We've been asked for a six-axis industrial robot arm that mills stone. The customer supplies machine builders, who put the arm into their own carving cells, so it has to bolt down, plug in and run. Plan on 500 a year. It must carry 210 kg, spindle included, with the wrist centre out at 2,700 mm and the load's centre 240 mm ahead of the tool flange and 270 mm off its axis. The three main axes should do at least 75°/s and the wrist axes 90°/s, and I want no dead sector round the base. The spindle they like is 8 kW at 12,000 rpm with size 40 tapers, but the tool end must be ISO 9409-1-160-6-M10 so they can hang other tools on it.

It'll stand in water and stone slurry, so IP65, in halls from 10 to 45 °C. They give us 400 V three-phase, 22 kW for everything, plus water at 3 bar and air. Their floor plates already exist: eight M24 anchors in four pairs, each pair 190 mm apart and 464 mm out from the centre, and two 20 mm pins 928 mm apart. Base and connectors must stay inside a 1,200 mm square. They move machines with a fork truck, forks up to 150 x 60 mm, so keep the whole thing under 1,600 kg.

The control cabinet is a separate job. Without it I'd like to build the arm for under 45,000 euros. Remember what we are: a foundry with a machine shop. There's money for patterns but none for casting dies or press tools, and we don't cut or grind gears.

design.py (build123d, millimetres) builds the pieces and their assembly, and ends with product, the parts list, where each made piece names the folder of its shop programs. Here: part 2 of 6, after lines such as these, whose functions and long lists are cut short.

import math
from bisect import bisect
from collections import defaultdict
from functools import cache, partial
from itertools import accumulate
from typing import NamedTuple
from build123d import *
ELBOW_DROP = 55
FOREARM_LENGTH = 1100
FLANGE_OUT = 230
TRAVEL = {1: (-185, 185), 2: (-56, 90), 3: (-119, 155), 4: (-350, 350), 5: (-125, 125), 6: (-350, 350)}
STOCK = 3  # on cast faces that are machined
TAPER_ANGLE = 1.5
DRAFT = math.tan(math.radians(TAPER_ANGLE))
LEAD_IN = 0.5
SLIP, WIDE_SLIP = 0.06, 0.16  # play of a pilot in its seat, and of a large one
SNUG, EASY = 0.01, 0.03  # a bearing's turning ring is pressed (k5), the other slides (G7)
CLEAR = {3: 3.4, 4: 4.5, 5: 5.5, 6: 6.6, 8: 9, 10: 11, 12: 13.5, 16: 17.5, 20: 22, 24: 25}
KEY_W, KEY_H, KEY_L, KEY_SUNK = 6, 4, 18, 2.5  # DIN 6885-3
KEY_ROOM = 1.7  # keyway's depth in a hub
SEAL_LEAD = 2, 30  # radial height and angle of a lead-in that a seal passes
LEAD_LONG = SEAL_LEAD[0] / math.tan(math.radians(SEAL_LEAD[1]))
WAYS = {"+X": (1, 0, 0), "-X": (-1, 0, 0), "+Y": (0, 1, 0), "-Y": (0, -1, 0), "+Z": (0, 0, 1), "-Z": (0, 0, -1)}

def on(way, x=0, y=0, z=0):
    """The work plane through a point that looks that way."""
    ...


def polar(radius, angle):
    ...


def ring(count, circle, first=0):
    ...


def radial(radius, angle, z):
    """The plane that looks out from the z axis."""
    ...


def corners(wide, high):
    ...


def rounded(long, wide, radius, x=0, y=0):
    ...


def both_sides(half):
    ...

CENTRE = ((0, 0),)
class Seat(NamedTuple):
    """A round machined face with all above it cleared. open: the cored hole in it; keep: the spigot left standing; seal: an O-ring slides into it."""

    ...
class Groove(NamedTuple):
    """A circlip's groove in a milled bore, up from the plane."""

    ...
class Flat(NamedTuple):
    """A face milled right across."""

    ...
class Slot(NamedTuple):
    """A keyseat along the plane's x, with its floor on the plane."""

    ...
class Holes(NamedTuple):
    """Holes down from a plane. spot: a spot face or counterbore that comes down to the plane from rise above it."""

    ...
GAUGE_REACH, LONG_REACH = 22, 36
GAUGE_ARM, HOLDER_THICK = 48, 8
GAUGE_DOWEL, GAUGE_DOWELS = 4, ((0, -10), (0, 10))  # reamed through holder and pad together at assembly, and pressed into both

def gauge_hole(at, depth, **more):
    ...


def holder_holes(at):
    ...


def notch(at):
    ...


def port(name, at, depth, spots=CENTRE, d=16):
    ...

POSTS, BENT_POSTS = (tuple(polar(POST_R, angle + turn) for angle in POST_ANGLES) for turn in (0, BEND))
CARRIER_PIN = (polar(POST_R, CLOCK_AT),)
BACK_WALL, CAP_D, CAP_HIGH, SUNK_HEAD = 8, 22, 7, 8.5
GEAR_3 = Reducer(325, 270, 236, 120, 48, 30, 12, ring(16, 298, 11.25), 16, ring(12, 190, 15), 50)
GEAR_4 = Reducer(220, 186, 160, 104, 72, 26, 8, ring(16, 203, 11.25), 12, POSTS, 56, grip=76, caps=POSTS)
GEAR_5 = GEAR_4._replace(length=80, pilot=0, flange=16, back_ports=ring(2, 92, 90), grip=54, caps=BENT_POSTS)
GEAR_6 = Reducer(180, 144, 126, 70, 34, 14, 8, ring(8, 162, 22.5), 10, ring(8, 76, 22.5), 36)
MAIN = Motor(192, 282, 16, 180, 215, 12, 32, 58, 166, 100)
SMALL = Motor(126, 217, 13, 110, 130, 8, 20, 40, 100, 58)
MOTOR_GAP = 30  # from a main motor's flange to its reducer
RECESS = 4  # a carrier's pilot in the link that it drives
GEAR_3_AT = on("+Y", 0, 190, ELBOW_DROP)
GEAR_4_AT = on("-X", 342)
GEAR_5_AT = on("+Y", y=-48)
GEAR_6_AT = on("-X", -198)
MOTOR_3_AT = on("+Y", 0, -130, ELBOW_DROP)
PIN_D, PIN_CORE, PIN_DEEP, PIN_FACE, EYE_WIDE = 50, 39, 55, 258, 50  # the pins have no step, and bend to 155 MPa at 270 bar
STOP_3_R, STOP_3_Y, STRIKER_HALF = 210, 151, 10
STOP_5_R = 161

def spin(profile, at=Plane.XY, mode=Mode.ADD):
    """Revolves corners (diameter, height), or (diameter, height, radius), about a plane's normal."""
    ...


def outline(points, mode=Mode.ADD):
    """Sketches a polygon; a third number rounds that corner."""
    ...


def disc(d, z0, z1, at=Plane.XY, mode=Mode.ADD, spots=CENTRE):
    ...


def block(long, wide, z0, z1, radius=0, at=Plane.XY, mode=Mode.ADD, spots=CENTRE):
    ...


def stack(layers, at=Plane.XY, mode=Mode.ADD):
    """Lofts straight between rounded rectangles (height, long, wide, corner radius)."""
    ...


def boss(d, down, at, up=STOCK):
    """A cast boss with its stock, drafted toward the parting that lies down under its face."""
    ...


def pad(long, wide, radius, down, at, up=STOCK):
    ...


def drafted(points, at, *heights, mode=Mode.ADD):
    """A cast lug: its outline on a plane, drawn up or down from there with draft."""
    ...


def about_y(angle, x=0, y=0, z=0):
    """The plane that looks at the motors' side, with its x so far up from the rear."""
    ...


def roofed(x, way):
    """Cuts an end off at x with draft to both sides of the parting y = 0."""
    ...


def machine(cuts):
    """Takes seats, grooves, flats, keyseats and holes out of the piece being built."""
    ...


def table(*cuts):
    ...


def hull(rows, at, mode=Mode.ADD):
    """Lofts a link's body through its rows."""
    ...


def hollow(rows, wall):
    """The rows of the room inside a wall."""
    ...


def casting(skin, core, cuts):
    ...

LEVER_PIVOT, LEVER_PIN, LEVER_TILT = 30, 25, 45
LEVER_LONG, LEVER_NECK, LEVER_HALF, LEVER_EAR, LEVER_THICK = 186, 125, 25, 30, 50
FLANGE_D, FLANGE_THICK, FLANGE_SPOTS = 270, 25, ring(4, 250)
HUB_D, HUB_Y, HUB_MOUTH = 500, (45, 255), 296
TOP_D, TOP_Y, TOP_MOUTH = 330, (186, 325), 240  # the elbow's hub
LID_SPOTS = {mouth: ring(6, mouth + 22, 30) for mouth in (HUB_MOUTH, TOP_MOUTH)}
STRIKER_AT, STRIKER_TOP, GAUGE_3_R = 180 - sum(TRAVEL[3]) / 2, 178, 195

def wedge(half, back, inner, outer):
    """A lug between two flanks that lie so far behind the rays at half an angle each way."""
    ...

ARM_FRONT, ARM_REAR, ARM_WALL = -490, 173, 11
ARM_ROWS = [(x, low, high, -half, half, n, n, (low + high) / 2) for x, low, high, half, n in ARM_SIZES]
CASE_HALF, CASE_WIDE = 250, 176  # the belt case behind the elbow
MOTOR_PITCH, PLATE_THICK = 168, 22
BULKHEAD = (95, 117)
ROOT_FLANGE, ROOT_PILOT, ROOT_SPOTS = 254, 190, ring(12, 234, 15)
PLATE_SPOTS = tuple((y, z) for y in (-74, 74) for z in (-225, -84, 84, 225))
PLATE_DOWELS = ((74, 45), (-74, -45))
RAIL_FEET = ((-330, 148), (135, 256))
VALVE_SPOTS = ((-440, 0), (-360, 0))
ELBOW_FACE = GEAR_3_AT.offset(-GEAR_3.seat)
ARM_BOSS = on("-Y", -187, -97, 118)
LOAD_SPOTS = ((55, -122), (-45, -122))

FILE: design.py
FOREARM_CUTS = table(
    Holes("load points", on("-Y", y=-CASE_WIDE / 2), LOAD_SPOTS, 8, 14, tap=True, through=True),
    Holes("load points, far wall", on("+Y", y=CASE_WIDE / 2), tuple((x, -z) for x, z in LOAD_SPOTS), 8, 14, tap=True, through=True),
    Seat("reducer 3 face", ELBOW_FACE, 336, STOCK + 1, 256),
    Seat("reducer 3 pilot", ELBOW_FACE.offset(-GEAR_3.pilot - 1), GEAR_3.body, GEAR_3.pilot + 1, 256, fit=True, seal=True),
    Flat("motor 3 face", on("-Y", *MOTOR_3_AT.origin), 216, 216, STOCK + 1),
    Flat("valve plate pads", on("-Y", -400, MOTOR_3_AT.origin.Y), 130, 44, STOCK + 1),
    Seat("motor 3 spigot", on("-Y", *MOTOR_3_AT.origin).offset(-5), MAIN.spigot, 5, 146, fit=True),
    Flat("rear face", on("+X", ARM_REAR), CASE_WIDE + 10, 2 * CASE_HALF + 14, 8),
    Seat("bulkhead bore", on("+X", BULKHEAD[0] - 1), 66, 26, 54),
    Seat("bulkhead bearing seat", on("+X", BULKHEAD[1] - 12), 72 + EASY, 12, 64, fit=True),
    Seat("wrist face", on("-X", ARM_FRONT), ROOT_FLANGE + 6, 8, 170),
    Seat("wrist pilot", on("-X", ARM_FRONT + 10), ROOT_PILOT, 10, 170, fit=True),
    Holes("reducer 3 screws", ELBOW_FACE, GEAR_3.case_spots, 12, 28, tap=True),
    Holes("motor 3 screws", on("-Y", *MOTOR_3_AT.origin), MAIN.spots, 12, 23, tap=True),
    Holes("valve plate screws", on("-Y", y=MOTOR_3_AT.origin.Y), VALVE_SPOTS, 8, 30, tap=True, through=True),
    Holes("plate screws", on("+X", ARM_REAR), PLATE_SPOTS, 8, 20, tap=True),
    Holes("plate dowels", on("+X", ARM_REAR), PLATE_DOWELS, 7.98, 14, ream=True),
    Holes("wrist screws", on("-X", ARM_FRONT), ROOT_SPOTS, 10, 20, tap=True),
    *(Holes(f"rail foot {k}", on("+Z", x, 0, z), CENTRE, 10, 22, tap=True, spot=40, rise=STOCK + 2) for k, (x, z) in enumerate(RAIL_FEET)),
    notch(on("+Y", *(about_y(STRIKER_AT, 0, STRIKER_TOP, ELBOW_DROP).location * Pos(GAUGE_3_R, 0)).position)),
)


def belt_case(wall, edge):
    """The wedge under the elbow and the tower behind it, less a wall."""
    rear = ARM_REAR + 40
    with BuildPart(mode=Mode.PRIVATE) as case:
        with BuildSketch(Plane.XZ):
            outline([(-390, -20), (-390, -78), (150, -CASE_HALF, 60), (rear, -CASE_HALF), (rear, CASE_HALF), (96, CASE_HALF, 34), (10, 130)])
            if wall:
                offset(amount=-wall, kind=Kind.INTERSECTION)
        extrude(amount=CASE_WIDE / 2 - wall, taper=TAPER_ANGLE)
        fillet(case.edges().group_by(Axis.Y)[0], edge)
        mirror(about=Plane.XZ)
    return case.part


@cache
def forearm_skin():
    with BuildPart() as skin:
        hull(ARM_ROWS, Plane.XZ)
        add(belt_case(0, 14))
        spin([(0, -52), (216, -52), (ROOT_FLANGE, -30), (ROOT_FLANGE, 12), (0, 12)], on("-X", ARM_FRONT))
        spin([(0, -24), (336, -24, 20), (340, 0), (334, ELBOW_FACE.origin.Y + STOCK), (0, ELBOW_FACE.origin.Y + STOCK)], on("+Y", z=ELBOW_DROP))
        pad(202, 202, 28, 120, on("-Y", *MOTOR_3_AT.origin))
        for inner, outer, top in ((STOP_3_R - 40, STOP_3_R + 36, STRIKER_TOP), (STOP_3_R - 56, STOP_3_R, ELBOW_FACE.origin.Y - 2)):
            drafted(wedge(STRIKER_HALF, -DRAFT * STOP_3_Y, inner, outer), about_y(STRIKER_AT, z=ELBOW_DROP), -top)
        for way, (x, z) in ((way, spot) for way in ("-Y", "+Y") for spot in LOAD_SPOTS):
            spin([(26, -3), (48, -3), (42, 2), (32, 2)], on(way, x, 0, z).offset(CASE_WIDE / 2))
        boss(22, 24, ARM_BOSS, up=0)
        for x, z in VALVE_SPOTS:
            boss(30, 24, on("-Y", x, MOTOR_3_AT.origin.Y, z))
        for x, z in RAIL_FEET:
            spin([(0, -30), (44, -30), (36, STOCK), (0, STOCK + 1)], on("+Z", x, 0, z))
        roofed(ARM_REAR + 2, 1)
    return skin.part


@cache
def forearm_prints():
    with BuildPart() as prints:
        stack([(-60, 80, 436, 14), (0, 84, 440, 16), (60, 80, 436, 14)], on("+Y", ARM_REAR + 5))
        spin([(0, -50), (182, -50), (182, STOCK), (ROOT_FLANGE + 12, STOCK), (ROOT_FLANGE + 12, 40), (0, 50)], on("-X", ARM_FRONT))
        boss(148, 60, on("-Y", *MOTOR_3_AT.origin), up=45)
        boss(GEAR_3.body - 11, 60, ELBOW_FACE, up=45)
    return prints.part


@cache
def forearm_core():
    with BuildPart() as core:
        hull(hollow(ARM_ROWS, ARM_WALL), Plane.XZ)
        add(belt_case(ARM_WALL, 6))
        spin([(0, -10), (314, -10, 8), (314, 66, 8), (0, 66)], on("+Y", z=ELBOW_DROP))
        disc(332, -50, 20, ELBOW_FACE, Mode.SUBTRACT)
        block(36, 34, -ELBOW_FACE.origin.Y, 0, 12, about_y(STRIKER_AT, z=ELBOW_DROP), spots=((STOP_3_R - 3, 0),))
        block(198, 198, -34, 20, 26, on("-Y", *MOTOR_3_AT.origin), Mode.SUBTRACT)
        block(300, 104, *BULKHEAD, at=on("+X"), mode=Mode.SUBTRACT)
        block(300, 600, -28, 80, at=on("+X", ARM_REAR), mode=Mode.SUBTRACT)
        block(300, 300, -30, 80, at=on("-X", ARM_FRONT), mode=Mode.SUBTRACT)
        for x, z in RAIL_FEET:
            disc(34, -34, 10, on("+Z", x, 0, z), Mode.SUBTRACT)
        disc(58, BULKHEAD[0] - 5, BULKHEAD[1] + 5, on("+X"))
        add(forearm_prints())
    return core.part


def make_forearm():
    return casting(forearm_skin(), forearm_core(), FOREARM_CUTS)


# ---------------------------------------------------------------- wrist fork, about the wrist centre
CROSS = 232  # the bevels' apex
FORK_END, FORK_HALF, FORK_REAR, FORK_SIDE = 228, 98, 318, 128
CHEEK_IN, CHEEK_OUT, ROOM_SIDE = 89, 112, 83
NECK_D, NECK_END = 194, GEAR_4_AT.origin.X + RECESS
BIG_BORE, SMALL_BORE, NECK_BORE = 104, 76, 108
BIG_SPOTS, SMALL_SPOTS = ring(4, 119, 45), ring(4, 94, 45)
RIM_SPOTS = ((140, 85), (140, -85), (276, 76), (276, -76))
BOSS_SPOTS = ring(8, 203, 22.5)[1:-1]  # on the near side these screws go into reducer 5
COVER_SPOTS = (*BOSS_SPOTS, *RIM_SPOTS)
PAD_SIZE, PAD_SPOTS, PAD_FLOOR = (40, 84, 15), ring(2, 66, 90), 3
THROAT, THROAT_WALL = 108, 20  # from axis 6, at either end of axis 5's travel, to the wall of the throat
ROLLER_AT, ROLLER_D, ROLLER_THROW = (131, 23), 72, 4  # the belts' tension rollers
NOSE_D, GAUGE_5_R, GAUGE_4_X = 166, 127, 337
TOOLING_SPOTS = ((165, 85), (165, -85))  # under the covers' rims; the fork is located and held by them while both cheeks are cut


def throat_wall(side):
    return Plane(Rot(0, side * TRAVEL[5][1], 0) * on("-Z" if side > 0 else "+Z", -STOP_5_R).offset(0.6 - THROAT).location)


FORK_CUTS = table(
    *(Flat(f"{side} cover face", on(way, 102).offset(FORK_SIDE), 440, 236, STOCK + 1) for side, way in (("far", "+Y"), ("near", "-Y"))),
    Seat("idler flange seat", on("+Y", 0, CHEEK_OUT), 112, STOCK + 1, 64),
    Seat("idler bore", on("+Y", 0, CHEEK_IN - 1), SMALL_BORE, CHEEK_OUT - CHEEK_IN + 1, 64, fit=True, seal=True),
    Seat("far flange seat", on("+Y", CROSS, CHEEK_OUT), 112, STOCK + 1, 64),
    Seat("far bore", on("+Y", CROSS, ROOM_SIDE - 1), SMALL_BORE, CHEEK_OUT - ROOM_SIDE + 1, 64, fit=True, seal=True),
    Seat("near flange seat", on("-Y", CROSS, -CHEEK_OUT), 137, STOCK + 1, 92),
    Seat("near bore", on("-Y", CROSS, 1 - ROOM_SIDE), BIG_BORE, CHEEK_OUT - ROOM_SIDE + 1, 92, fit=True, seal=True),
    Seat("reducer 5 seat", on("-Y", y=-CHEEK_OUT), GEAR_5.d + 1, GEAR_5.flange, 168),
    Seat("reducer 5 bore", on("-Y", y=1 - CHEEK_IN), GEAR_5.body, CHEEK_OUT - CHEEK_IN + 1, 174, fit=True),
    Seat("neck face", on("+X", NECK_END), NECK_D + 6, 7, 92),
    Seat("reducer 4 seat", on("+X", NECK_END - RECESS), GEAR_4.carrier, RECESS, 92, fit=True),
    Seat("neck bore", on("+X", CROSS + 56), BIG_BORE, 54, 92),
    Seat("neck cartridge seat", on("+X", 300), NECK_BORE, 42, 102, fit=True, seal=True),
    *(Holes(f"tooling holes, {side}{part}", on(way).offset(FORK_SIDE + STOCK), TOOLING_SPOTS, d, deep + STOCK)
      for side, way in (("far", "+Y"), ("near", "-Y")) for part, d, deep in (("", 6, FORK_SIDE - CHEEK_IN + 2), (" recesses", 18, 8))),
    Holes("idler screws", on("+Y", 0, CHEEK_OUT), SMALL_SPOTS, 6, 14, tap=True),
    Holes("far screws", on("+Y", CROSS, CHEEK_OUT), SMALL_SPOTS, 6, 14, tap=True),
    Holes("near screws", on("-Y", CROSS, -CHEEK_OUT), BIG_SPOTS, 6, 14, tap=True),
    Holes("reducer 5 screws", on("-Y", y=-CHEEK_OUT), GEAR_5.case_spots, 8, CHEEK_OUT - CHEEK_IN + 1, tap=True, through=True),
    Holes("reducer 4 screws", on("+X", NECK_END - RECESS), POSTS, 12, 25, tap=True),
    Holes("reducer 4 dowel", on("+X", NECK_END - RECESS), CARRIER_PIN, 7.98, 14, ream=True),
    *(Holes(f"{side} roller", on(way, ROLLER_AT[0], 0, ROLLER_AT[1]).offset(CHEEK_OUT), CENTRE, 8, 15, tap=True, spot=26, rise=STOCK + 1) for side, way in (("far", "+Y"), ("near", "-Y"))),
    *(Holes(f"{end} buffer", throat_wall(side), PAD_SPOTS, 6, 10, tap=True, rise=1) for end, side in (("upper", 1), ("lower", -1))),
    Holes("far cover screws", on("+Y", y=FORK_SIDE), COVER_SPOTS, 5, 12, tap=True),
    Holes("near cover screws", on("-Y", y=-FORK_SIDE), RIM_SPOTS, 5, 12, tap=True),
    *(port(f"oil {name}", on(way, 245).offset(FORK_HALF + 3), 15) for name, way in (("filler", "+Z"), ("drain", "-Z"))),
    gauge_hole(on("+Y", -GAUGE_5_R, NOSE_D / 2 + GAUGE_REACH), 17, spot=21, rise=STOCK),
    notch(on("+Y", GAUGE_4_X, NECK_D / 2)),
)


def fork_outline(at, grow):
    with BuildSketch(at) as side:
        Circle(FORK_END / 2 + grow)
        half, rear = FORK_HALF + grow, FORK_REAR + grow
        outline([(0, -half), (rear, -half, 55 + grow), (rear, half, 55 + grow), (0, half)])
        fillet(side.vertices().filter_by_position(Axis.X, 10, 80), 80 - grow)
    return side.sketch


def belt_room(radius, z0, z1, at, mode=Mode.ADD, taper=4):
    with BuildSketch(at.offset(z0)) as plan:
        SlotCenterPoint((CROSS / 2, 0), (0, 0), 2 * radius)
    extrude(plan.sketch, z1 - z0, taper=taper, mode=mode)


@cache
def fork_skin():
    with BuildPart() as skin:
        extrude(fork_outline(Plane.XZ, FORK_SIDE * DRAFT), FORK_SIDE + STOCK, taper=TAPER_ANGLE)
        belt_room(73, FORK_SIDE + STOCK, CHEEK_OUT + 2, Plane.XZ, Mode.SUBTRACT)
        mirror(about=Plane.XZ)
        spin([(0, 270), (NECK_D, 270), (NECK_D, NECK_END + 2), (0, NECK_END + 6)], on("+X"))
        pad(50, 26, 12, 20, FORK_CUTS["gauge"].at.shift_origin(FORK_CUTS["gauge"].at.origin + Vector(12, 0, 0)), up=2)
    return skin.part


@cache
def fork_prints():
    """The throat between the cheeks, and the cored bores."""
    with BuildPart() as prints:
        with BuildSketch(Plane.XZ):
            reach = THROAT / math.sin(math.radians(TRAVEL[5][1]))
            mouth = reach - 140 / math.tan(math.radians(TRAVEL[5][1]))
            outline([(-170, -140), (mouth, -140), (reach, 0, 80), (mouth, 140), (-170, 140)])
        extrude(amount=CHEEK_IN, taper=TAPER_ANGLE)
        mirror(about=Plane.XZ)
        for way, x, d in (("+Y", 0, SMALL_BORE), ("+Y", CROSS, SMALL_BORE), ("-Y", CROSS, BIG_BORE), ("-Y", 0, GEAR_5.body)):
            boss(d - 9, 36, on(way, x).offset(CHEEK_OUT), up=45)
        boss(GEAR_5.d - 7, 0, on("-Y", y=-CHEEK_OUT - 2), up=45)
        spin([(0, 270), (BIG_BORE - 6, 270), (BIG_BORE - 6, 390), (0, 392)], on("+X"))
    return prints.part


@cache
def fork_core():
    with BuildPart() as core:
        with BuildSketch(Plane.XZ):
            apex = (THROAT + THROAT_WALL) / math.sin(math.radians(TRAVEL[5][1]))
            eaves = apex - 87 / math.tan(math.radians(TRAVEL[5][1]))
            outline([(apex, 0, 66), (eaves, -87, 20), (CROSS + 58, -87, 30), (CROSS + 58, 87, 30), (eaves, 87, 20)])
        extrude(amount=ROOM_SIDE, both=True)
        fillet(core.edges().filter_by(Plane.XZ), 6)
        add(fork_prints())
    return core.part


def make_wrist_fork():
    return casting(fork_skin(), fork_core(), FORK_CUTS)


COVER_RIM, COVER_HIGH, COVER_WALL = 7, 36, 6
COVER_BOSS, COVER_PAD = (262, -38), (114, -17)
COVER_CUTS = table(
    Flat("joint face", on("-Z", 102), 440, 236, STOCK + 1),
    Holes("screws", on("+Z", z=COVER_RIM), COVER_SPOTS, CLEAR[5], COVER_RIM, through=True, spot=11, rise=5),
)


@cache
def cover_skin():
    with BuildPart() as skin:
        belt_room(75, 0, COVER_HIGH, Plane.XY, taper=8)
        fillet(skin.edges().group_by(Axis.Z)[-1], 10)
        spin([(0, 0), (182, 0), (170, COVER_HIGH + 3, 8), (104, COVER_HIGH + 3), (98, COVER_HIGH + 6, 3), (0, COVER_HIGH + 6)])
        boss(24, 3, on("+Z", *COVER_BOSS, COVER_HIGH), up=2)
        pad(14, 30, 6, 3, on("+Z", *COVER_PAD, COVER_HIGH), up=2)
        extrude(fork_outline(Plane.XY.offset(-STOCK), 0), COVER_RIM + 2 + STOCK, taper=8)
    return skin.part


@cache
def cover_core():
    with BuildPart() as core:
        belt_room(69, -STOCK, COVER_HIGH - COVER_WALL, Plane.XY, taper=8)
        fillet(core.edges().group_by(Axis.Z)[-1], 5)
        spin([(0, -STOCK), (170, -STOCK), (160, COVER_HIGH + 3 - COVER_WALL, 4), (0, COVER_HIGH + 3 - COVER_WALL)])
    return core.part


def make_wrist_cover():
    return casting(cover_skin(), cover_core(), COVER_CUTS)


# ---------------------------------------------------------------- swing housing
SWING_NEAR, SWING_FAR, SWING_D = GEAR_5_AT.origin.Y - RECESS, 86, 176
NOSE = GEAR_6_AT.offset(-GEAR_6.seat)
HUB_6_D, GAUGE_6_OUT = 184, 201
GAUGE_6_PAD = Plane((GAUGE_ARM - GAUGE_6_OUT, HUB_6_D / 2 + GAUGE_REACH - HOLDER_THICK, 0), x_dir=WAYS["-X"], z_dir=WAYS["+Y"])
SWING_CUTS = table(
    Seat("far face", on("+Y", y=SWING_FAR), SWING_D + 4, STOCK + 1, 100),
    Seat("bearing seat", on("+Y", y=SWING_FAR - 30), 115 - SNUG, 30, 100, fit=True),
    Seat("gauge pad", GAUGE_6_PAD, 44, STOCK + 1),
    Seat("near face", on("-Y", y=SWING_NEAR), GEAR_5.body + 8, 32),
    Seat("reducer 5 seat", on("-Y", *GEAR_5_AT.origin), GEAR_5.carrier, RECESS, fit=True),
    Seat("reducer 6 face", NOSE, 2 * GAUGE_6_PAD.origin.Y + 10, 7, 130),
    Seat("reducer 6 pilot", NOSE.offset(-GEAR_6.pilot - 1), GEAR_6.body, GEAR_6.pilot + 1, 108, fit=True, seal=True),
    Seat("cartridge flange seat", on("-X", -CHEEK_OUT), 116, 16, 64),
    Seat("cartridge bore", on("-X", -54), SMALL_BORE, CHEEK_OUT - 54, 64, fit=True, seal=True),
    Holes("reducer 5 screws", on("-Y", *GEAR_5_AT.origin), POSTS, 12, 17, tap=True),
    Holes("reducer 5 dowel", on("-Y", *GEAR_5_AT.origin), CARRIER_PIN, 7.98, 14, ream=True),
    Holes("reducer 6 screws", NOSE, GEAR_6.case_spots, 8, 13, tap=True),
    Holes("cartridge screws", on("-X", -CHEEK_OUT), SMALL_SPOTS, 6, 14, tap=True),
    *holder_holes(GAUGE_6_PAD),
    *(port(f"oil {name}", on(way, 0, 10).offset(SWING_D / 2 - 0.5), 37) for name, way in (("filler", "+Z"), ("drain", "-Z"))),
    notch(on("+Y", -GAUGE_5_R, NOSE_D / 2 - 0.5)),
)


@cache
def swing_skin():
    nose = -NOSE.origin.X
    with BuildPart() as skin:
        spin([(0, SWING_NEAR - STOCK), (SWING_D - 3, SWING_NEAR - STOCK), (SWING_D, 0), (SWING_D - 5, SWING_FAR + STOCK), (0, SWING_FAR + STOCK)], on("+Y"))
        spin([(0, 20), (100, 20), (152, 62, 30), (NOSE_D, nose - 24), (GEAR_6.d, nose - 17), (GEAR_6.d, nose + STOCK), (0, nose + 6)], on("-X"))
        pad(16, 30, 4, 28, GAUGE_6_PAD)
    return skin.part


@cache
def swing_core():
    with BuildPart() as core:
        spin([(0, -38), (92, -38, 8), (92, -12), (106, -4), (109, SWING_FAR + STOCK), (107, 125), (0, 125)], on("+Y"))
        spin([(0, 0), (72, 0), (72, 55), (69, 58), (69, CHEEK_OUT + STOCK), (110, CHEEK_OUT + STOCK), (112, 130), (138, 130), (138, 205), (0, 208)], on("-X"))
    return core.part


def make_swing_housing():
    return casting(swing_skin(), swing_core(), SWING_CUTS)


# ---------------------------------------------------------------- turned pieces
class Turned(NamedTuple):
    """A turned piece: its outside and its bore as (diameter, z), both from the low end, and what is cut afterwards."""

    outside: list
    bore: list = []
    cuts: tuple = ()
    keyway: tuple = ()  # bore diameter, from, to
    grooves: tuple = ()  # for seals, each (root diameter, from, to)
    recess: tuple = ()  # for a circlip in the bore: diameter, from, to


def shaft(start, *steps, side=-1):
    """Diameters (d, up to z) from start on, with a lead-in at each edge."""
    points, sizes = [], [None, *(d for d, _ in steps), None]
    for (d, end), before, after in zip(steps, sizes, sizes[2:]):
        edge = [other is None or side * (other - d) > 3 * LEAD_IN for other in (before, after)]
        points += [(d + 2 * side * LEAD_IN, start), (d, start + LEAD_IN)] if edge[0] else [(d, start)]
        points += [(d, end - LEAD_IN), (d + 2 * side * LEAD_IN, end)] if edge[1] else [(d, end)]
        start = end
    return points


bored = partial(shaft, side=1)


def blind(floor, d, mouth):
    return [(0, floor), (d, floor), (d, mouth - LEAD_IN), (d + 2 * LEAD_IN, mouth)]


def keyseat(d, z, long=KEY_L, wide=KEY_W, sunk=KEY_SUNK):
    return Slot("keyseat", Plane((d / 2 - sunk, 0, z), x_dir=(0, 0, 1), z_dir=(1, 0, 0)), long, wide, sunk + 0.5)


def turn(piece):
    (_, low), (_, high) = piece.outside[0], piece.outside[-1]
    inside = piece.bore if piece.bore and piece.bore[0][0] else [(0, low), *(piece.bore or [(0, high)])]
    spin([*piece.outside, *inside[::-1]])
    machine(piece.cuts)
    for d, start, end in piece.grooves:
        spin([(d, start), (d + 20, start), (d + 20, end), (d, end)], mode=Mode.SUBTRACT)
    if piece.recess:
        disc(*piece.recess, mode=Mode.SUBTRACT)
    if piece.keyway:
        d, start, end = piece.keyway
        block(d / 2, KEY_W, start, end, mode=Mode.SUBTRACT, spots=((d / 4 + KEY_ROOM, 0),))


def turned(piece):
    with BuildPart() as part:
        turn(piece)
    return part.part


MOTOR_FLANGE = Turned(
    shaft(0, (FLANGE_D - WIDE_SLIP, 14), (232, FLANGE_THICK)), bored(0, (MAIN.spigot, 5), (50, FLANGE_THICK)),
    (Holes("motor screws", on("-Z"), MAIN.spots, 12, FLANGE_THICK, tap=True, through=True),
     Holes("column screws", on("+Z", z=14), FLANGE_SPOTS, CLEAR[10], 14, through=True)), grooves=((FLANGE_D - 4, 6.6, 10),))
COUPLING_END = GEAR_3_AT.origin.Y - GEAR_3.length - MOTOR_GAP - MOTOR_3_AT.origin.Y + MAIN.shaft_length
COUPLING_KEY = COUPLING_END - 25
ELBOW_COUPLING = Turned(  # z = 0 at motor 3's flange, and falls toward the reducer
    shaft(-COUPLING_END, (MAIN.shaft - 0.02, -COUPLING_END + 52), (36, -70), (48, -6)), blind(-MAIN.shaft_length - 0.4, MAIN.shaft, -6),
    (keyseat(MAIN.shaft, -COUPLING_KEY, 40, 10, 5), keyseat(48, -25, 60, 10, 10)))
# Each eye swivels on a spherical plain bearing, ISO 12240-1 series E. The pin's cap clamps its ball between two spacers.
BALL_D, BALL_WIDE, RACE_D, RACE_WIDE = 66, 35, 75, 28
EYE_GAP = 2
PIN_STACK = EYE_WIDE + 2 * EYE_GAP
PIN_END, PIN_SPACER = PIN_STACK - 0.5, (PIN_STACK - BALL_WIDE) / 2
PIVOT_PIN = Turned(shaft(-PIN_DEEP, (PIN_D - EASY, PIN_END)), cuts=(Holes("cap screw and puller", on("+Z", z=PIN_END), CENTRE, 12, 31, tap=True),))
PIVOT_SPACER = Turned(shaft(0, (57, PIN_SPACER)), bored(0, (PIN_D + 0.2, PIN_SPACER)))
BORE, ROD_D, BARREL_D, PISTON_LONG = 70, 40, 90, 44
SEAL_GROOVE, BAND_GROOVES = (60, 18, 26), ((67, 3.5, 13.2), (67, 30.8, 40.5))  # the seal's is to ISO 5597
PISTON = Turned(shaft(0, (BORE - 0.4, PISTON_LONG)), bored(0, (33, 21), (CLEAR[20], PISTON_LONG - 4), (ROD_D + 0.1, PISTON_LONG)),
                (Seat("rod seal groove", on("+Z", z=PISTON_LONG - 4 - 2.3), 34, 2.3, keep=26),), grooves=(SEAL_GROOVE, *BAND_GROOVES))
RAIL_Z, RAIL_THICK = 278, 3
FRONT_POST, REAR_POST = (Turned(shaft(0, (34, high)), bored(0, (CLEAR[10], high))) for high in (RAIL_Z - RAIL_THICK - z for _, z in RAIL_FEET))

# Wrist shafts and cartridges: z is the distance from the bevels' apex.
JOURNAL, BEARINGS_AT, LIP, SHAFT_END, PULLEY_KEY = 20, (61, 96), (110, 120), 150.5, 139.5
PULLEY_FACE = GEAR_5.length - GEAR_5_AT.origin.Y + 2  # the pulleys run 2 clear of reducer 5's back
TRACK_D = 28  # the shaft seals run on hardened and plunge-ground rings, pressed oil-tight onto the shafts
SHIM = 1  # behind each gear; picked in steps of 0.05 to set the mesh
GEAR_SEAT = (38, BEARINGS_AT[0] - SHIM)
END_SCREW = Holes("end screw", on("+Z", z=SHAFT_END), CENTRE, 8, 16, tap=True)
CIRCLIPS = {47: (49.5, 1.75, 1.85), 72: (75, 2.5, 2.65), RACE_D: (78, 2.5, 2.65)}  # DIN 472: groove, thickness, groove's width
MOUTH, CARTRIDGE_GROOVE = 56.5, (99, 102.4)


def circlip_groove(bore, face):
    return CIRCLIPS[bore][0], face - CIRCLIPS[bore][2], face


def cartridge(nose, seat, flange, spots):
    return Turned(shaft(MOUTH, (nose, 88), (seat - SLIP, CHEEK_OUT), (flange, LIP[1])), bored(MOUTH, (47 + EASY, LIP[0]), (40, LIP[1])),
                  (Holes("screws", on("+Z", z=LIP[1]), spots, CLEAR[6], LIP[1] - CHEEK_OUT, through=True),),
                  grooves=((seat - 4, *CARTRIDGE_GROOVE),), recess=circlip_groove(47, BEARINGS_AT[0]))


SEAL_TRACK = 75 - EASY  # carries the swing housing's bearing and seal
SMALL_CARTRIDGE, BIG_CARTRIDGE = cartridge(SEAL_TRACK, SMALL_BORE, 108, SMALL_SPOTS), cartridge(64, BIG_BORE, 134, BIG_SPOTS)
NECK_BEARINGS_AT, NECK_LIP = (63, 85), (102, 110)
NECK_CARTRIDGE = Turned(shaft(MOUTH, (BIG_BORE - 1, 68), (NECK_BORE - SLIP, NECK_LIP[1])), bored(MOUTH, (72 + EASY, NECK_BEARINGS_AT[1] + 12), (64, NECK_LIP[0]), (68, NECK_LIP[1])),
                        grooves=((NECK_BORE - 4, *CARTRIDGE_GROOVE),), recess=circlip_groove(72, NECK_BEARINGS_AT[0]))
SPACER = Turned(shaft(BEARINGS_AT[0] + 14, (27, BEARINGS_AT[1])), bored(BEARINGS_AT[0] + 14, (JOURNAL + 0.5, BEARINGS_AT[1])))
NECK_SPACER = Turned(shaft(NECK_BEARINGS_AT[0] + 12, (56.5, NECK_BEARINGS_AT[1])), bored(NECK_BEARINGS_AT[0] + 12, (50.3, NECK_BEARINGS_AT[1])))
# The flange pinion overhangs its two bearings, so a spacer holds them well apart inside the bend pinion
PINION_BEARINGS_AT, PINION_LIP = (41, 70), (78, 82)
PINION_SPACER = Turned(shaft(PINION_BEARINGS_AT[0] + 7, (33.5, PINION_BEARINGS_AT[1])), bored(PINION_BEARINGS_AT[0] + 7, (30.2, PINION_BEARINGS_AT[1])))
# Axis 5's input shaft slides into reducer 5's keyed socket. One screw through it clamps pulley and shaft to the socket's floor
BEND_SOCKET_D, BEND_SOCKET_DEEP = 40, 34
BEND_FLOOR = GEAR_5.length - GEAR_5_AT.origin.Y - BEND_SOCKET_DEEP
BEND_THREAD = Holes("pulley screw", on("-Z", z=BEND_SOCKET_DEEP - GEAR_5.length), CENTRE, 8, 14, tap=True)
BEND_INPUT = Turned(shaft(BEND_FLOOR, (BEND_SOCKET_D - EASY, PULLEY_FACE), (JOURNAL - EASY, SHAFT_END)), bored(BEND_FLOOR, (CLEAR[8], SHAFT_END)),
                    (keyseat(BEND_SOCKET_D, BEND_FLOOR + BEND_SOCKET_DEEP / 2), keyseat(JOURNAL, PULLEY_KEY)))
BEVEL_SHAFT = Turned(shaft(GEAR_SEAT[0] - 3, (25, GEAR_SEAT[0]), (JOURNAL + SNUG, PULLEY_FACE - 1), (JOURNAL - EASY, SHAFT_END)),
                     cuts=(keyseat(JOURNAL, sum(GEAR_SEAT) / 2), keyseat(JOURNAL, PULLEY_KEY), END_SCREW))

SPLINE_LONG, RUN_OUT, COLLAR = 24, 11, 12

class LongShaft(NamedTuple):
    """A drawn tube between a splined tip and a stub, z along the forearm. Both are piloted in it, welded, and ground with it."""

    d: float
    wall: float
    way: float  # through the tip, for the next shaft
    teeth: int  # module 1
    tip: float
    rear: float
    neck: float = 0  # behind the spline, where the tip lies in the next one

    @property
    def bore(self):
        return self.d - 2 * self.wall

    @property
    def front(self):
        return self.tip + SPLINE_LONG + RUN_OUT + self.neck + COLLAR

    def joint(self, z, way):
        """A collar's weld bevel and the spigot beyond it."""
        pilot, end, vee = self.bore - WIDE_SLIP, z + way * COLLAR, 2 * self.wall / 3
        return [(self.d - SLIP, z - way * vee), (self.d - 2 * vee, z), (pilot, z), (pilot, end - way * vee / 4), (pilot - vee / 2, end)][::way]

    @property
    def tip_blank(self):
        d, end, collar = self.teeth + 2, self.tip + SPLINE_LONG, self.front - COLLAR
        outside = [(d - 5, self.tip), (d, self.tip + 4), (d, collar), (self.d - SLIP, collar + max(2, self.d - d)), *self.joint(self.front, 1)]
        return Turned(outside, bored(self.tip, (self.way, self.front + COLLAR)) if self.way else [], grooves=((d - 4.6, end, end + RUN_OUT),))

    def stub(self, land, *steps):
        return [*self.joint(self.rear, -1), *shaft(self.rear, (self.d - SLIP, land), *steps)[2:]]


# The tubes run free of each other, at up to 3,070 rpm. With pinned ends the outer one would whirl at 9,900 rpm, the middle one at 5,800 and the inner one at 4,000
LONG = {4: LongShaft(40, 3, 31, 37, -690, 80), 5: LongShaft(30, 1.2, 21, 27, -784, 100), 6: LongShaft(25, 1.5, 0, 17, -812, 110, 54)}
STUB_KEY = {4: 130, 5: 160}
STUB_4 = Turned(LONG[4].stub(100, (55, 105), (50 + SNUG, 140)), bored(LONG[4].rear - COLLAR, (LONG[4].way, 118), (37, 133), (42 + EASY, 140)), (keyseat(50, STUB_KEY[4]),))
STUB_5 = Turned(LONG[5].stub(132, (30 + SNUG, 140), (33, 144), (54, 149), (50 + SNUG, 170)), bored(LONG[5].rear - COLLAR, (LONG[6].d + 0.6, 148), (37, 163), (42 + EASY, 170)),
                (keyseat(50, STUB_KEY[5]),))
STUB_6 = Turned(LONG[6].stub(150, (30 + SNUG, 170), (33, 190)), blind(154, SMALL.shaft, 190), (keyseat(33, 184, 24, KEY_W, 8),))

# ISO 9409-1-160-6-M10 tool flange, z from the wrist centre.
TOOL_SPOTS, TOOL_PIN, TOOL_PILOT = ring(6, 160), ((0, 80),), 100
CARRIER_6 = -GEAR_6_AT.origin.X
TOOL_FLANGE = Turned(
    shaft(CARRIER_6 - RECESS, (HUB_6_D, 208), (200 - SLIP, FLANGE_OUT)), bored(CARRIER_6 - RECESS, (GEAR_6.carrier, CARRIER_6), (40, FLANGE_OUT - 8), (TOOL_PILOT, FLANGE_OUT)),
    (Holes("carrier screws", on("+Z", z=CARRIER_6 + 13), GEAR_6.out_spots, CLEAR[10], 13, through=True, spot=18, rise=11),
     Holes("tool screws", on("+Z", z=FLANGE_OUT), TOOL_SPOTS, 10, 18, tap=True),
     Holes("tool pin", on("+Z", z=FLANGE_OUT), TOOL_PIN, 9.98, 10, ream=True), notch(radial(HUB_6_D / 2, 0, GAUGE_6_OUT))))


def make_motor_flange():
    return turned(MOTOR_FLANGE)


def make_elbow_coupling():
    return turned(ELBOW_COUPLING)


def make_pivot_pin():
    return turned(PIVOT_PIN)


def make_pivot_spacer():
    return turned(PIVOT_SPACER)


def make_piston():
    return turned(PISTON)


def make_front_post():
    return turned(FRONT_POST)


def make_rear_post():
    return turned(REAR_POST)


def make_small_cartridge():
    return turned(SMALL_CARTRIDGE)


def make_big_cartridge():
    return turned(BIG_CARTRIDGE)


def make_neck_cartridge():
    return turned(NECK_CARTRIDGE)


def make_bearing_spacer():
    return turned(SPACER)


def make_neck_spacer():
    return turned(NECK_SPACER)


def make_pinion_spacer():
    return turned(PINION_SPACER)


def make_bend_input_shaft():
    return turned(BEND_INPUT)


def make_bevel_shaft():
    return turned(BEVEL_SHAFT)


def make_outer_stub():
    return turned(STUB_4)


def make_middle_stub():
    return turned(STUB_5)


def make_inner_stub():
    return turned(STUB_6)


def make_tool_flange():
    return turned(TOOL_FLANGE)


PRESSURE = math.radians(20)


def involute(base, radius):
    """The angle by which a flank has come round at a radius, from the pitch circle."""
    angle = math.acos(min(base / radius, 1))
    return math.tan(angle) - angle - math.tan(PRESSURE) + PRESSURE


def splines(teeth, z0, z1, mode, play=0):
    """An involute spline of module 1; with play, the hole that takes it."""
    pitch = teeth / 2
    flank = [(r + 2 * play, math.degrees(math.pi / 2 / teeth + play / r - involute(pitch * math.cos(PRESSURE), r))) for r in (pitch - 1.25, pitch, pitch + 1.05)]
    with BuildSketch(Plane.XY.offset(z0)) as plan:
        with BuildLine():
            for k in range(teeth):
                rise, fall, onward = ([polar(r, 360 * (k + step) / teeth + side * half) for r, half in flank] for step, side in ((0, -1), (0, 1), (1, -1)))
                ThreePointArc(*rise)
                Line(rise[-1], fall[-1])
                ThreePointArc(*fall[::-1])
                Line(fall[0], onward[0])
        make_face()
    extrude(plan.sketch, z1 - z0, dir=(0, 0, 1), mode=mode)


def splined_tip(axis):
    long = LONG[axis]
    with BuildPart() as tip:
        turn(long.tip_blank)
        with BuildPart(mode=Mode.SUBTRACT):
            disc(long.d + 2, long.tip, long.tip + SPLINE_LONG)
            splines(long.teeth, long.tip, long.tip + SPLINE_LONG, Mode.SUBTRACT)
    return tip.part


def make_outer_tip():
    return splined_tip(4)


def make_middle_tip():
    return splined_tip(5)


def make_inner_tip():
    return splined_tip(6)


def long_shaft(axis):
    long = LONG[axis]
    ends = long.front, long.rear
    vent = Holes("vent", on("+X", long.d / 2, 0, long.rear - 2 * COLLAR), CENTRE, 3, long.d, through=True)  # of a tube that is welded shut at both ends
    return Turned([(long.d - SLIP, z) for z in ends], [(long.bore, z) for z in ends], () if long.way else (vent,))


def make_outer_shaft():
    return turned(long_shaft(4))


def make_middle_shaft():
    return turned(long_shaft(5))


def make_inner_shaft():
    return turned(long_shaft(6))


# ---------------------------------------------------------------- wrist root, z along axis 4 from the wrist centre
ROOT_Z, ROOT_D, ROOT_RIM = (GEAR_4_AT.origin.X + GEAR_4.seat, FOREARM_LENGTH + ARM_FRONT), 216, 18
ROOT_COLLAR, ROOT_SEAT = (224, 30), GEAR_4_AT.origin.X + GEAR_4.length
ROOT_FRONT = [(GEAR_4.body + 2 * SEAL_LEAD[0], ROOT_Z[0]), (GEAR_4.body, ROOT_Z[0] + LEAD_LONG)]
ROOT_CAP_AT = 205
ROOT_CAP = Plane((*polar(ROOT_D / 2 - 3, ROOT_CAP_AT), 459), x_dir=(0, 0, 1), z_dir=(*polar(1, ROOT_CAP_AT), 0))
GAUGE_4_PAD = Plane((NECK_D / 2 + GAUGE_REACH - HOLDER_THICK, 0, GAUGE_4_X + GAUGE_ARM), x_dir=WAYS["-Z"], z_dir=WAYS["+X"])
ROOT_ROOM = [(GEAR_4.body, ROOT_SEAT), (190, ROOT_SEAT + 2), (190, ROOT_Z[1] - 40), (168, ROOT_Z[1] - 15), (168, ROOT_Z[1] + 6)]
WRIST_ROOT = Turned(
    shaft(ROOT_Z[0], (ROOT_D, ROOT_Z[1] - ROOT_RIM), (ROOT_FLANGE, ROOT_Z[1]), (ROOT_PILOT - WIDE_SLIP, ROOT_Z[1] + 6)), [*ROOT_FRONT, *ROOT_ROOM],
    (Holes("reducer 4 screws", on("-Z", z=ROOT_Z[0]), GEAR_4.case_spots, 8, 24, tap=True),
     Holes("forearm screws", on("+Z", z=ROOT_Z[1]), ROOT_SPOTS, CLEAR[10], ROOT_RIM, through=True),
     Flat("gauge pad", GAUGE_4_PAD, 60, 36, 2),
     *holder_holes(GAUGE_4_PAD),
     Holes("inspection hole", ROOT_CAP, CENTRE, 20, 14, tap=True, through=True, spot=48, rise=4)))
COLLAR_LINE = [*shaft(ROOT_Z[0], (ROOT_COLLAR[0], ROOT_Z[0] + ROOT_COLLAR[1]))[:3], (ROOT_D, ROOT_Z[0] + ROOT_COLLAR[1] + 10)]


def make_wrist_root():
    return turned(WRIST_ROOT._replace(outside=[*COLLAR_LINE, *WRIST_ROOT.outside[2:]]))


# ---------------------------------------------------------------- pulleys, HTD 8M with 28 teeth
PULLEY_TEETH, PULLEY_D, PULLEY_RIM = 28, 69.9, 78
GROOVE_DEEP, GROOVE_ROOT, GROOVE_TIP, GROOVE_FLARE = 3.6, 2.63, 1, 7  # ISO 13050 H8M: depth, root and tip radii, and the flanks' angle
TEETH_Z, BELT_WIDE, BELT_THICK = (PULLEY_FACE + 3, PULLEY_FACE + 21), 15, 2.6
BELT_Z = sum(TEETH_Z) / 2
SHORT_HUB, LONG_HUB = BELT_Z - 30, BELT_Z - 60
PULLEY_HEAD = [(PULLEY_RIM, TEETH_Z[0]), (PULLEY_D, TEETH_Z[1])]
SET_SCREWS = [Holes("set screw", on("-X", -hub / 2, 0, z + 14), CENTRE, 5, (hub - JOURNAL) / 2 + 1, tap=True, through=True) for hub, z in ((30, SHORT_HUB), (38, LONG_HUB))]
PULLEY = Turned(shaft(SHORT_HUB, (30, PULLEY_FACE), *PULLEY_HEAD), bored(SHORT_HUB, (JOURNAL, TEETH_Z[1])), SET_SCREWS[:1], (JOURNAL, SHORT_HUB, TEETH_Z[1]))
LONG_PULLEY = Turned(shaft(LONG_HUB, (38, PULLEY_FACE), *PULLEY_HEAD), bored(LONG_HUB, (JOURNAL, LONG_HUB + 38), (26, TEETH_Z[1])), SET_SCREWS[1:], (JOURNAL, LONG_HUB, LONG_HUB + 38))
WRIST_PULLEY = Turned(shaft(PULLEY_FACE, *PULLEY_HEAD), bored(PULLEY_FACE, (JOURNAL, TEETH_Z[1])), keyway=(JOURNAL, PULLEY_FACE, TEETH_Z[1]))
TUBE_SET_SCREW = Holes("set screw", on("-X", -35, 0, BELT_Z - 4), CENTRE, 5, 11, tap=True, through=True)  # in the floor of a groove
TUBE_PULLEY = Turned(shaft(PULLEY_FACE, *PULLEY_HEAD), bored(PULLEY_FACE, (50 + SNUG + EASY, TEETH_Z[1])), (TUBE_SET_SCREW,), (50, PULLEY_FACE, TEETH_Z[1]))
GROOVE_R = PULLEY_D / 2 - GROOVE_DEEP + GROOVE_ROOT


def groove_side(off=0):
    """Half a groove on +x, so far off the metal: the two ends of its flank, the end of its tip at the rim, and the tip's centre."""
    along, across = Vector(polar(1, GROOVE_FLARE)), Vector(polar(1, GROOVE_FLARE + 90))
    root = Vector(GROOVE_R, 0)
    aside = root.dot(across) + GROOVE_ROOT + GROOVE_TIP
    tip = across * aside + along * math.sqrt((PULLEY_D / 2 - GROOVE_TIP) ** 2 - aside**2)
    return root + across * (GROOVE_ROOT - off), tip - across * (GROOVE_TIP + off), tip + tip.normalized() * (GROOVE_TIP + off), tip


def toothed(blank):
    foot, top, rim, _ = groove_side()
    with BuildPart() as pulley:
        turn(blank)
        with BuildSketch(mode=Mode.PRIVATE) as groove:
            with BuildLine():
                RadiusArc((GROOVE_R - GROOVE_ROOT, 0), foot, GROOVE_ROOT)
                Line(foot, top)
                RadiusArc(top, rim, -GROOVE_TIP)
                Polyline(rim, rim * 1.1, (rim.X * 1.1, 0))
                mirror(about=Plane.XZ)
            make_face()
        with BuildSketch(Plane.XY.offset(TEETH_Z[0])) as grooves:
            with PolarLocations(0, PULLEY_TEETH):
                add(groove.sketch)
        extrude(grooves.sketch, TEETH_Z[1] - TEETH_Z[0], dir=(0, 0, 1), mode=Mode.SUBTRACT)
    return pulley.part


def make_pulley():
    return toothed(PULLEY)


def make_wrist_pulley():
    return toothed(WRIST_PULLEY)


def make_long_pulley():
    return toothed(LONG_PULLEY)


def make_tube_pulley():
    return toothed(TUBE_PULLEY)


# ---------------------------------------------------------------- spiral mitre gears, bought in matched pairs; apex at the origin
MODULE, SPIRAL, BACKLASH = 4, math.radians(35), 0.2
SLANT = math.sqrt(0.5)


class Mitre(NamedTuple):
    teeth: int
    face: float

    @property
    def radius(self):
        return MODULE * self.teeth / 2

    @property
    def toe(self):
        return 1 - self.face * SLANT / self.radius

    def cone(self, height, share=1):
        """Diameter and z of the circle a height above the pitch cone at the heel, drawn in toward the apex by share."""
        return 2 * (self.radius + height * SLANT) * share, (self.radius - height * SLANT) * share

    @property
    def rim(self):
        return [self.cone(-1.5 * MODULE, self.toe), self.cone(MODULE, self.toe), self.cone(MODULE), self.cone(-7 / SLANT)]

    @property
    def gap(self):
        """The two flanks of one tooth space at the heel: an involute on the back cone."""
        pitch, side = self.radius / SLANT, []
        for height in (k * MODULE for k in (-1.25, -0.65, -0.2, 0.25, 0.7, 1.15)):
            half = (math.pi * MODULE / 4 + BACKLASH / 4) / pitch + involute(pitch * math.cos(PRESSURE), pitch + height)
            d, z = self.cone(height)
            side.append(Vector(*polar(d / 2, math.degrees(half / SLANT)), z))
        return [Vector(p.X, -p.Y, p.Z) for p in side[::-1]], side

    def space(self, share, hand):
        """That tooth space, drawn in toward the apex and turned along the spiral."""
        twist = hand * math.degrees(math.tan(SPIRAL) * math.log(share) / SLANT)
        left, right = ([(p * share).rotate(Axis.Z, twist) for p in side] for side in self.gap)
        return Wire([Edge.make_spline(left), Edge.make_line(left[-1], right[0]), Edge.make_spline(right), Edge.make_line(right[-1], left[0])])


BIG, LITTLE = Mitre(24, 15), Mitre(16, 11)


def keyed_blank(gear):
    (_, face), (start, end) = gear.rim[0], GEAR_SEAT
    return Turned([(26, start), (26, face), *gear.rim, (32, gear.rim[-1][1]), (32, end)], bored(start, (JOURNAL + EASY, end)), keyway=(JOURNAL, start, end))


def flared(axis, start, end):
    """A splined hub's bore, with the funnel that finds its shaft."""
    return [(LONG[axis].teeth - 1.6, start), (LONG[axis].teeth - 1.6, end - 5), (LONG[axis].teeth + 5, end)]


BEND_SPLINE = PINION_LIP[1] + 1
BEND_PINION = Turned([*BIG.rim, (56, 55), *shaft(55, (56, NECK_BEARINGS_AT[0] - SHIM), (50 + SNUG, NECK_LIP[1] - 1))[2:]],
                     [*bored(BIG.rim[0][1], (42 + EASY, PINION_BEARINGS_AT[1] + 7), (37, BEND_SPLINE))[:-2], (37, BEND_SPLINE), *flared(5, BEND_SPLINE, NECK_LIP[1] - 1)])
FLANGE_PINION = Turned([*LITTLE.rim, (33, 39), *((d, PINION_BEARINGS_AT[0] - SHIM) for d in (33, 30 + SNUG)), (30 + SNUG, PINION_LIP[1] - 1.5), (28.5, PINION_LIP[1])],
                       [(JOURNAL, LITTLE.rim[0][1]), (JOURNAL, 32), *flared(6, 32, PINION_LIP[1])])


def mitre(gear, blank, hand, axis=None):
    with BuildPart() as wheel:
        turn(blank)
        space = Solid.make_loft([gear.space(gear.toe - 0.04 + (1.08 - gear.toe) * k / 3, hand) for k in range(4)])
        with PolarLocations(0, gear.teeth):
            add(space, mode=Mode.SUBTRACT)
        if axis:
            splines(LONG[axis].teeth, blank.bore[-3][1], blank.bore[-1][1], Mode.SUBTRACT, EASY)
    return wheel.part


# ---------------------------------------------------------------- milled and laser-cut plates
class Plate(NamedTuple):
    """A plate from z = 0 to thick: its corners (x, y, radius) or its diameter, and what is cut in it."""

    edge: object
    thick: float
    cuts: dict

    @property
    def plan(self):
        with BuildSketch(mode=Mode.PRIVATE) as plan:
            outline(self.edge) if isinstance(self.edge, list) else Circle(self.edge / 2)
        return plan.sketch


def pierced(edge, thick, **holes):
    """A plate with through holes, each name=(diameter, spots)."""
    return Plate(edge, thick, table(*(Holes(name, on("+Z", z=thick), spots, d, thick, tap=name.startswith("tap"), through=True) for name, (d, spots) in holes.items())))


def flat(plate):
    with BuildPart() as part:
        extrude(plate.plan, plate.thick, dir=(0, 0, 1))
        machine(plate.cuts.values())
    return part.part


WRIST_MOTOR_Z = {5: MOTOR_PITCH, 6: 0, 4: -MOTOR_PITCH}
# Motors 4 and 5 slide 6 in to take their belts, and are levered up to 2 out against the step. Until motor 6 goes on, its bore is the window on both belts
SLACKEN, TAKE_UP, SLIDE_THICK, SLIDE_SPOTS = 6, 2, 8, corners(148, 84)
SLIDE_BED, SLIDE_SHIFT = PLATE_THICK - SLIDE_THICK, (SLACKEN - TAKE_UP) / 2
MOTOR_PLATE = Plate(rounded(CASE_WIDE, 2 * CASE_HALF - 2, 14), PLATE_THICK, table(
    *(Flat(f"{end} bed", on("+Z", 0, side * 174, SLIDE_BED), CASE_WIDE + 10, 160, SLIDE_THICK) for end, side in (("upper", 1), ("lower", -1))),
    *(Seat(f"{end} pulley way", on("+Z", y=side * (MOTOR_PITCH - SLIDE_SHIFT)), 96, SLIDE_BED) for end, side in (("upper", 1), ("lower", -1))),
    Seat("motor 6 spigot", on("+Z"), SMALL.spigot, PLATE_THICK, fit=True),
    Holes("motor screws", on("+Z", z=PLATE_THICK), SMALL.spots, 8, PLATE_THICK, tap=True, through=True),
    Holes("slide screws", on("+Z", z=SLIDE_BED), tuple((x, y + side * MOTOR_PITCH) for side in (1, -1) for x, y in SLIDE_SPOTS), 8, SLIDE_BED, tap=True, through=True),
    Holes("screws", on("+Z", z=SLIDE_BED - SUNK_HEAD), PLATE_SPOTS, CLEAR[8], SLIDE_BED - SUNK_HEAD, through=True, spot=15, rise=SLIDE_THICK + SUNK_HEAD),
    Holes("dowels", on("+Z", z=PLATE_THICK), PLATE_DOWELS, 8.03, PLATE_THICK, through=True, ream=True)))
MOTOR_SLIDE = pierced(rounded(CASE_WIDE, 144, 14, y=6), SLIDE_THICK, spigot=(SMALL.spigot + 0.3, CENTRE), tap_motor=(8, SMALL.spots))
MOTOR_SLIDE.cuts.update(table(*(Slot(f"slot {k}", Plane((x, y + SLIDE_SHIFT, 0), x_dir=WAYS["+Y"]), CLEAR[8] + SLACKEN + TAKE_UP, CLEAR[8], SLIDE_THICK) for k, (x, y) in enumerate(SLIDE_SPOTS))))
GAUGE_HOLDER = Plate(rounded(GAUGE_ARM + 18, 30, 6, GAUGE_ARM / 2 + 2), HOLDER_THICK, table(
    Holes("screw", on("+Z", z=HOLDER_THICK), CENTRE, CLEAR[5], HOLDER_THICK, through=True),
    Holes("dowels", on("+Z", z=HOLDER_THICK), GAUGE_DOWELS, GAUGE_DOWEL - 0.02, HOLDER_THICK, through=True, ream=True),
    gauge_hole(on("+Z", GAUGE_ARM, 0, HOLDER_THICK), HOLDER_THICK)))

BRACKET_THICK, BRACKET_SPIGOT, SPINDLE_SPOTS = 22, 5, corners(100, 232)
BRACKET = Plate(rounded(180, 264, 16), BRACKET_THICK + BRACKET_SPIGOT, table(
    Seat("flange face", on("+Z", z=BRACKET_THICK), 320, BRACKET_SPIGOT, keep=TOOL_PILOT - SLIP, fit=True),
    Holes("spindle screws", on("+Z", z=BRACKET_THICK), SPINDLE_SPOTS, CLEAR[10], BRACKET_THICK, through=True),
    Holes("tool pin", on("+Z", z=BRACKET_THICK), ((0, -80),), 10.03, 11, ream=True),
    Holes("tool screws", on("-Z", z=11), TOOL_SPOTS, CLEAR[10], BRACKET_THICK - 11, through=True, spot=18, rise=11)))

MANIFOLD = Plate(rounded(70, 46, 4, y=8), 28, table(
    Holes("screws", on("+Z", z=28), ((-24, 21), (24, 21)), CLEAR[6], 28, through=True),
    *(Holes(f"{side} port", on(way, z=14).offset(35), CENTRE, 16, 12, tap=True, fine=1.5) for side, way in (("rear", "+X"), ("front", "-X"))),
    Holes("feed port", on("+Y", 0, 31, 14), CENTRE, 16, 25, tap=True, fine=1.5),
    Holes("passage", on("+X", 19, 0, 14), CENTRE, 8, 38, through=True)))

# Counterbalance, z from the tail pin toward the heel
EYE_D, EYE_NECK, EYE_SHOULDER = 104, 82, (EYE_WIDE - RACE_WIDE) / 2
CAP_THICK, HEAD_AT, HEAD_THICK, SOCKET = 40, 452, 60, 6
TIE_SPOTS, BOTTLE_SPOTS, YOKE_SPOTS = corners(78, 78), ((92, 0), (-92, 0)), ring(2, 88)
BONDED = 1.5  # the sealing ring on each ISO 9974-1 port
BARREL_Z = (EYE_NECK + CAP_THICK - SOCKET, HEAD_AT + SOCKET)
ROD_LONG, LOCK_NUT = 374, 10
EYE = Plate(both_sides([(EYE_NECK, 22, 3), (28, EYE_D / 2, 46), (-EYE_D / 2, EYE_D / 2, 46)]), EYE_WIDE, table(
    Seat("way", on("+Z"), 68, EYE_WIDE),
    Seat("bearing seat", on("+Z", z=EYE_SHOULDER), RACE_D - 2 * SNUG, EYE_WIDE - EYE_SHOULDER, 64, fit=True),
    Groove("circlip groove", on("+Z", z=EYE_SHOULDER + RACE_WIDE), *CIRCLIPS[RACE_D][::2]),
    Holes("thread", on("+X", EYE_NECK, 0, EYE_WIDE / 2), CENTRE, 20, 27, tap=True)))
CAP = Plate(rounded(104, 104, 12), CAP_THICK, table(
    Seat("barrel socket", on("+Z", z=CAP_THICK - SOCKET), BARREL_D + 0.3, SOCKET, fit=True),
    Holes("eye screw", on("+Z", z=14), CENTRE, CLEAR[20], 14, through=True, spot=36, rise=CAP_THICK - SOCKET - 14),
    Holes("breather", on("+Y", 0, 52, 22), CENTRE, 16, 13, tap=True, fine=1.5),
    Holes("vent", on("+Y", 0, 35, 22), CENTRE, 12, 20, through=True),
    Holes("yoke screws", on("-Z"), YOKE_SPOTS, 6, 12, tap=True),
    Holes("tie rods", on("+Z", z=CAP_THICK), TIE_SPOTS, 12, 22, tap=True)))
CYLINDER_HEAD = Plate([(118, 26, 12), (50, 52, 20), (-50, 52, 20), (-118, 26, 12), (-118, -26, 12), (-50, -52, 20), (50, -52, 20), (118, -26, 12)], HEAD_THICK, table(
    Seat("barrel socket", on("+Z", z=HEAD_THICK - SOCKET), BARREL_D + 0.3, SOCKET, fit=True),
    Seat("O-ring groove", on("+Z", z=HEAD_THICK - SOCKET - 2.3), 84, 2.3, keep=76),
    Seat("oil chamber", on("+Z", z=30), 58, HEAD_THICK - SOCKET - 30),
    Seat("rod guide seat", on("+Z", z=10), 50, 20, fit=True),
    Seat("rod hole", on("+Z"), ROD_D + 2, 10),
    Seat("scraper seat", on("-Z", z=5), 50, 5, ROD_D, fit=True),
    Holes("tie rods", on("+Z", z=HEAD_THICK), TIE_SPOTS, CLEAR[12], HEAD_THICK, through=True),
    Holes("accumulators", on("+Z", z=HEAD_THICK), BOTTLE_SPOTS, 20, 17, tap=True, fine=1.5),
    *(Holes(f"{side} plug", on(way, z=37).offset(118), CENTRE, 12, 11, tap=True, fine=1.5) for side, way in (("upper", "+X"), ("lower", "-X"))),
    *(Holes(f"{side} gallery", on(way, z=37).offset(103), CENTRE, 8, 77, through=True) for side, way in (("upper", "+X"), ("lower", "-X"))),
    Holes("gauge", on("+Y", 0, 52, 40), CENTRE, 12, 25, tap=True, through=True, fine=1.5)))
CHROME, ROD_UNDER = 0.02, 0.04  # plated, the rod is 40 f7 (ISO 286), as its guide and seals ask
ROD_GROUND = ROD_D - ROD_UNDER - 2 * CHROME
PISTON_ROD = Turned([(ROD_GROUND - 2 * SEAL_LEAD[0], 0), (ROD_GROUND, LEAD_LONG), (ROD_GROUND, ROD_LONG - LEAD_LONG), (ROD_GROUND - 2 * SEAL_LEAD[0], ROD_LONG)],
                    cuts=(Holes("piston screw", on("-Z"), CENTRE, 20, 36, tap=True), Holes("eye stud", on("+Z", z=ROD_LONG), CENTRE, 20, 36, tap=True)))
HONED = BORE + 0.1
BARREL = Turned([(BARREL_D, z) for z in BARREL_Z], [(HONED, BARREL_Z[0]), (HONED, BARREL_Z[1] - LEAD_LONG), (HONED + 2 * SEAL_LEAD[0], BARREL_Z[1])])
PIN_CAP = pierced(70, 5, screw=(CLEAR[12], CENTRE))
BOTTLE_YOKE = pierced(rounded(284, 100, 49), 5, eye=(73, CENTRE), bottles=(82, BOTTLE_SPOTS), screws=(CLEAR[6], YOKE_SPOTS))
LEVER_SIDE = [(-LEVER_HALF, LEVER_HALF, 24), (LEVER_NECK - 30, LEVER_HALF, 30), (LEVER_NECK - 4, LEVER_HALF - 4, 11), (LEVER_NECK + LEVER_EAR, LEVER_HALF + LEVER_EAR, 3),
              (LEVER_LONG, LEVER_HALF + 2 * LEVER_EAR + LEVER_NECK - LEVER_LONG, 3)]
STOP_LEVER = Plate(both_sides(LEVER_SIDE), LEVER_THICK, table(Seat("eye", on("+Z"), LEVER_PIN + 0.1, LEVER_THICK, fit=True)))

LID_THICK, GROMMET_D = 3, 76
SHOULDER_COVER = pierced(HUB_MOUTH + 38, LID_THICK, screws=(CLEAR[6], LID_SPOTS[HUB_MOUTH]), harness=(GROMMET_D, CENTRE))
ELBOW_COVER = pierced(TOP_MOUTH + 40, LID_THICK, screws=(CLEAR[6], LID_SPOTS[TOP_MOUTH]))
PULLEY_DISC = pierced(PULLEY_RIM, 2, screw=(CLEAR[8], CENTRE))
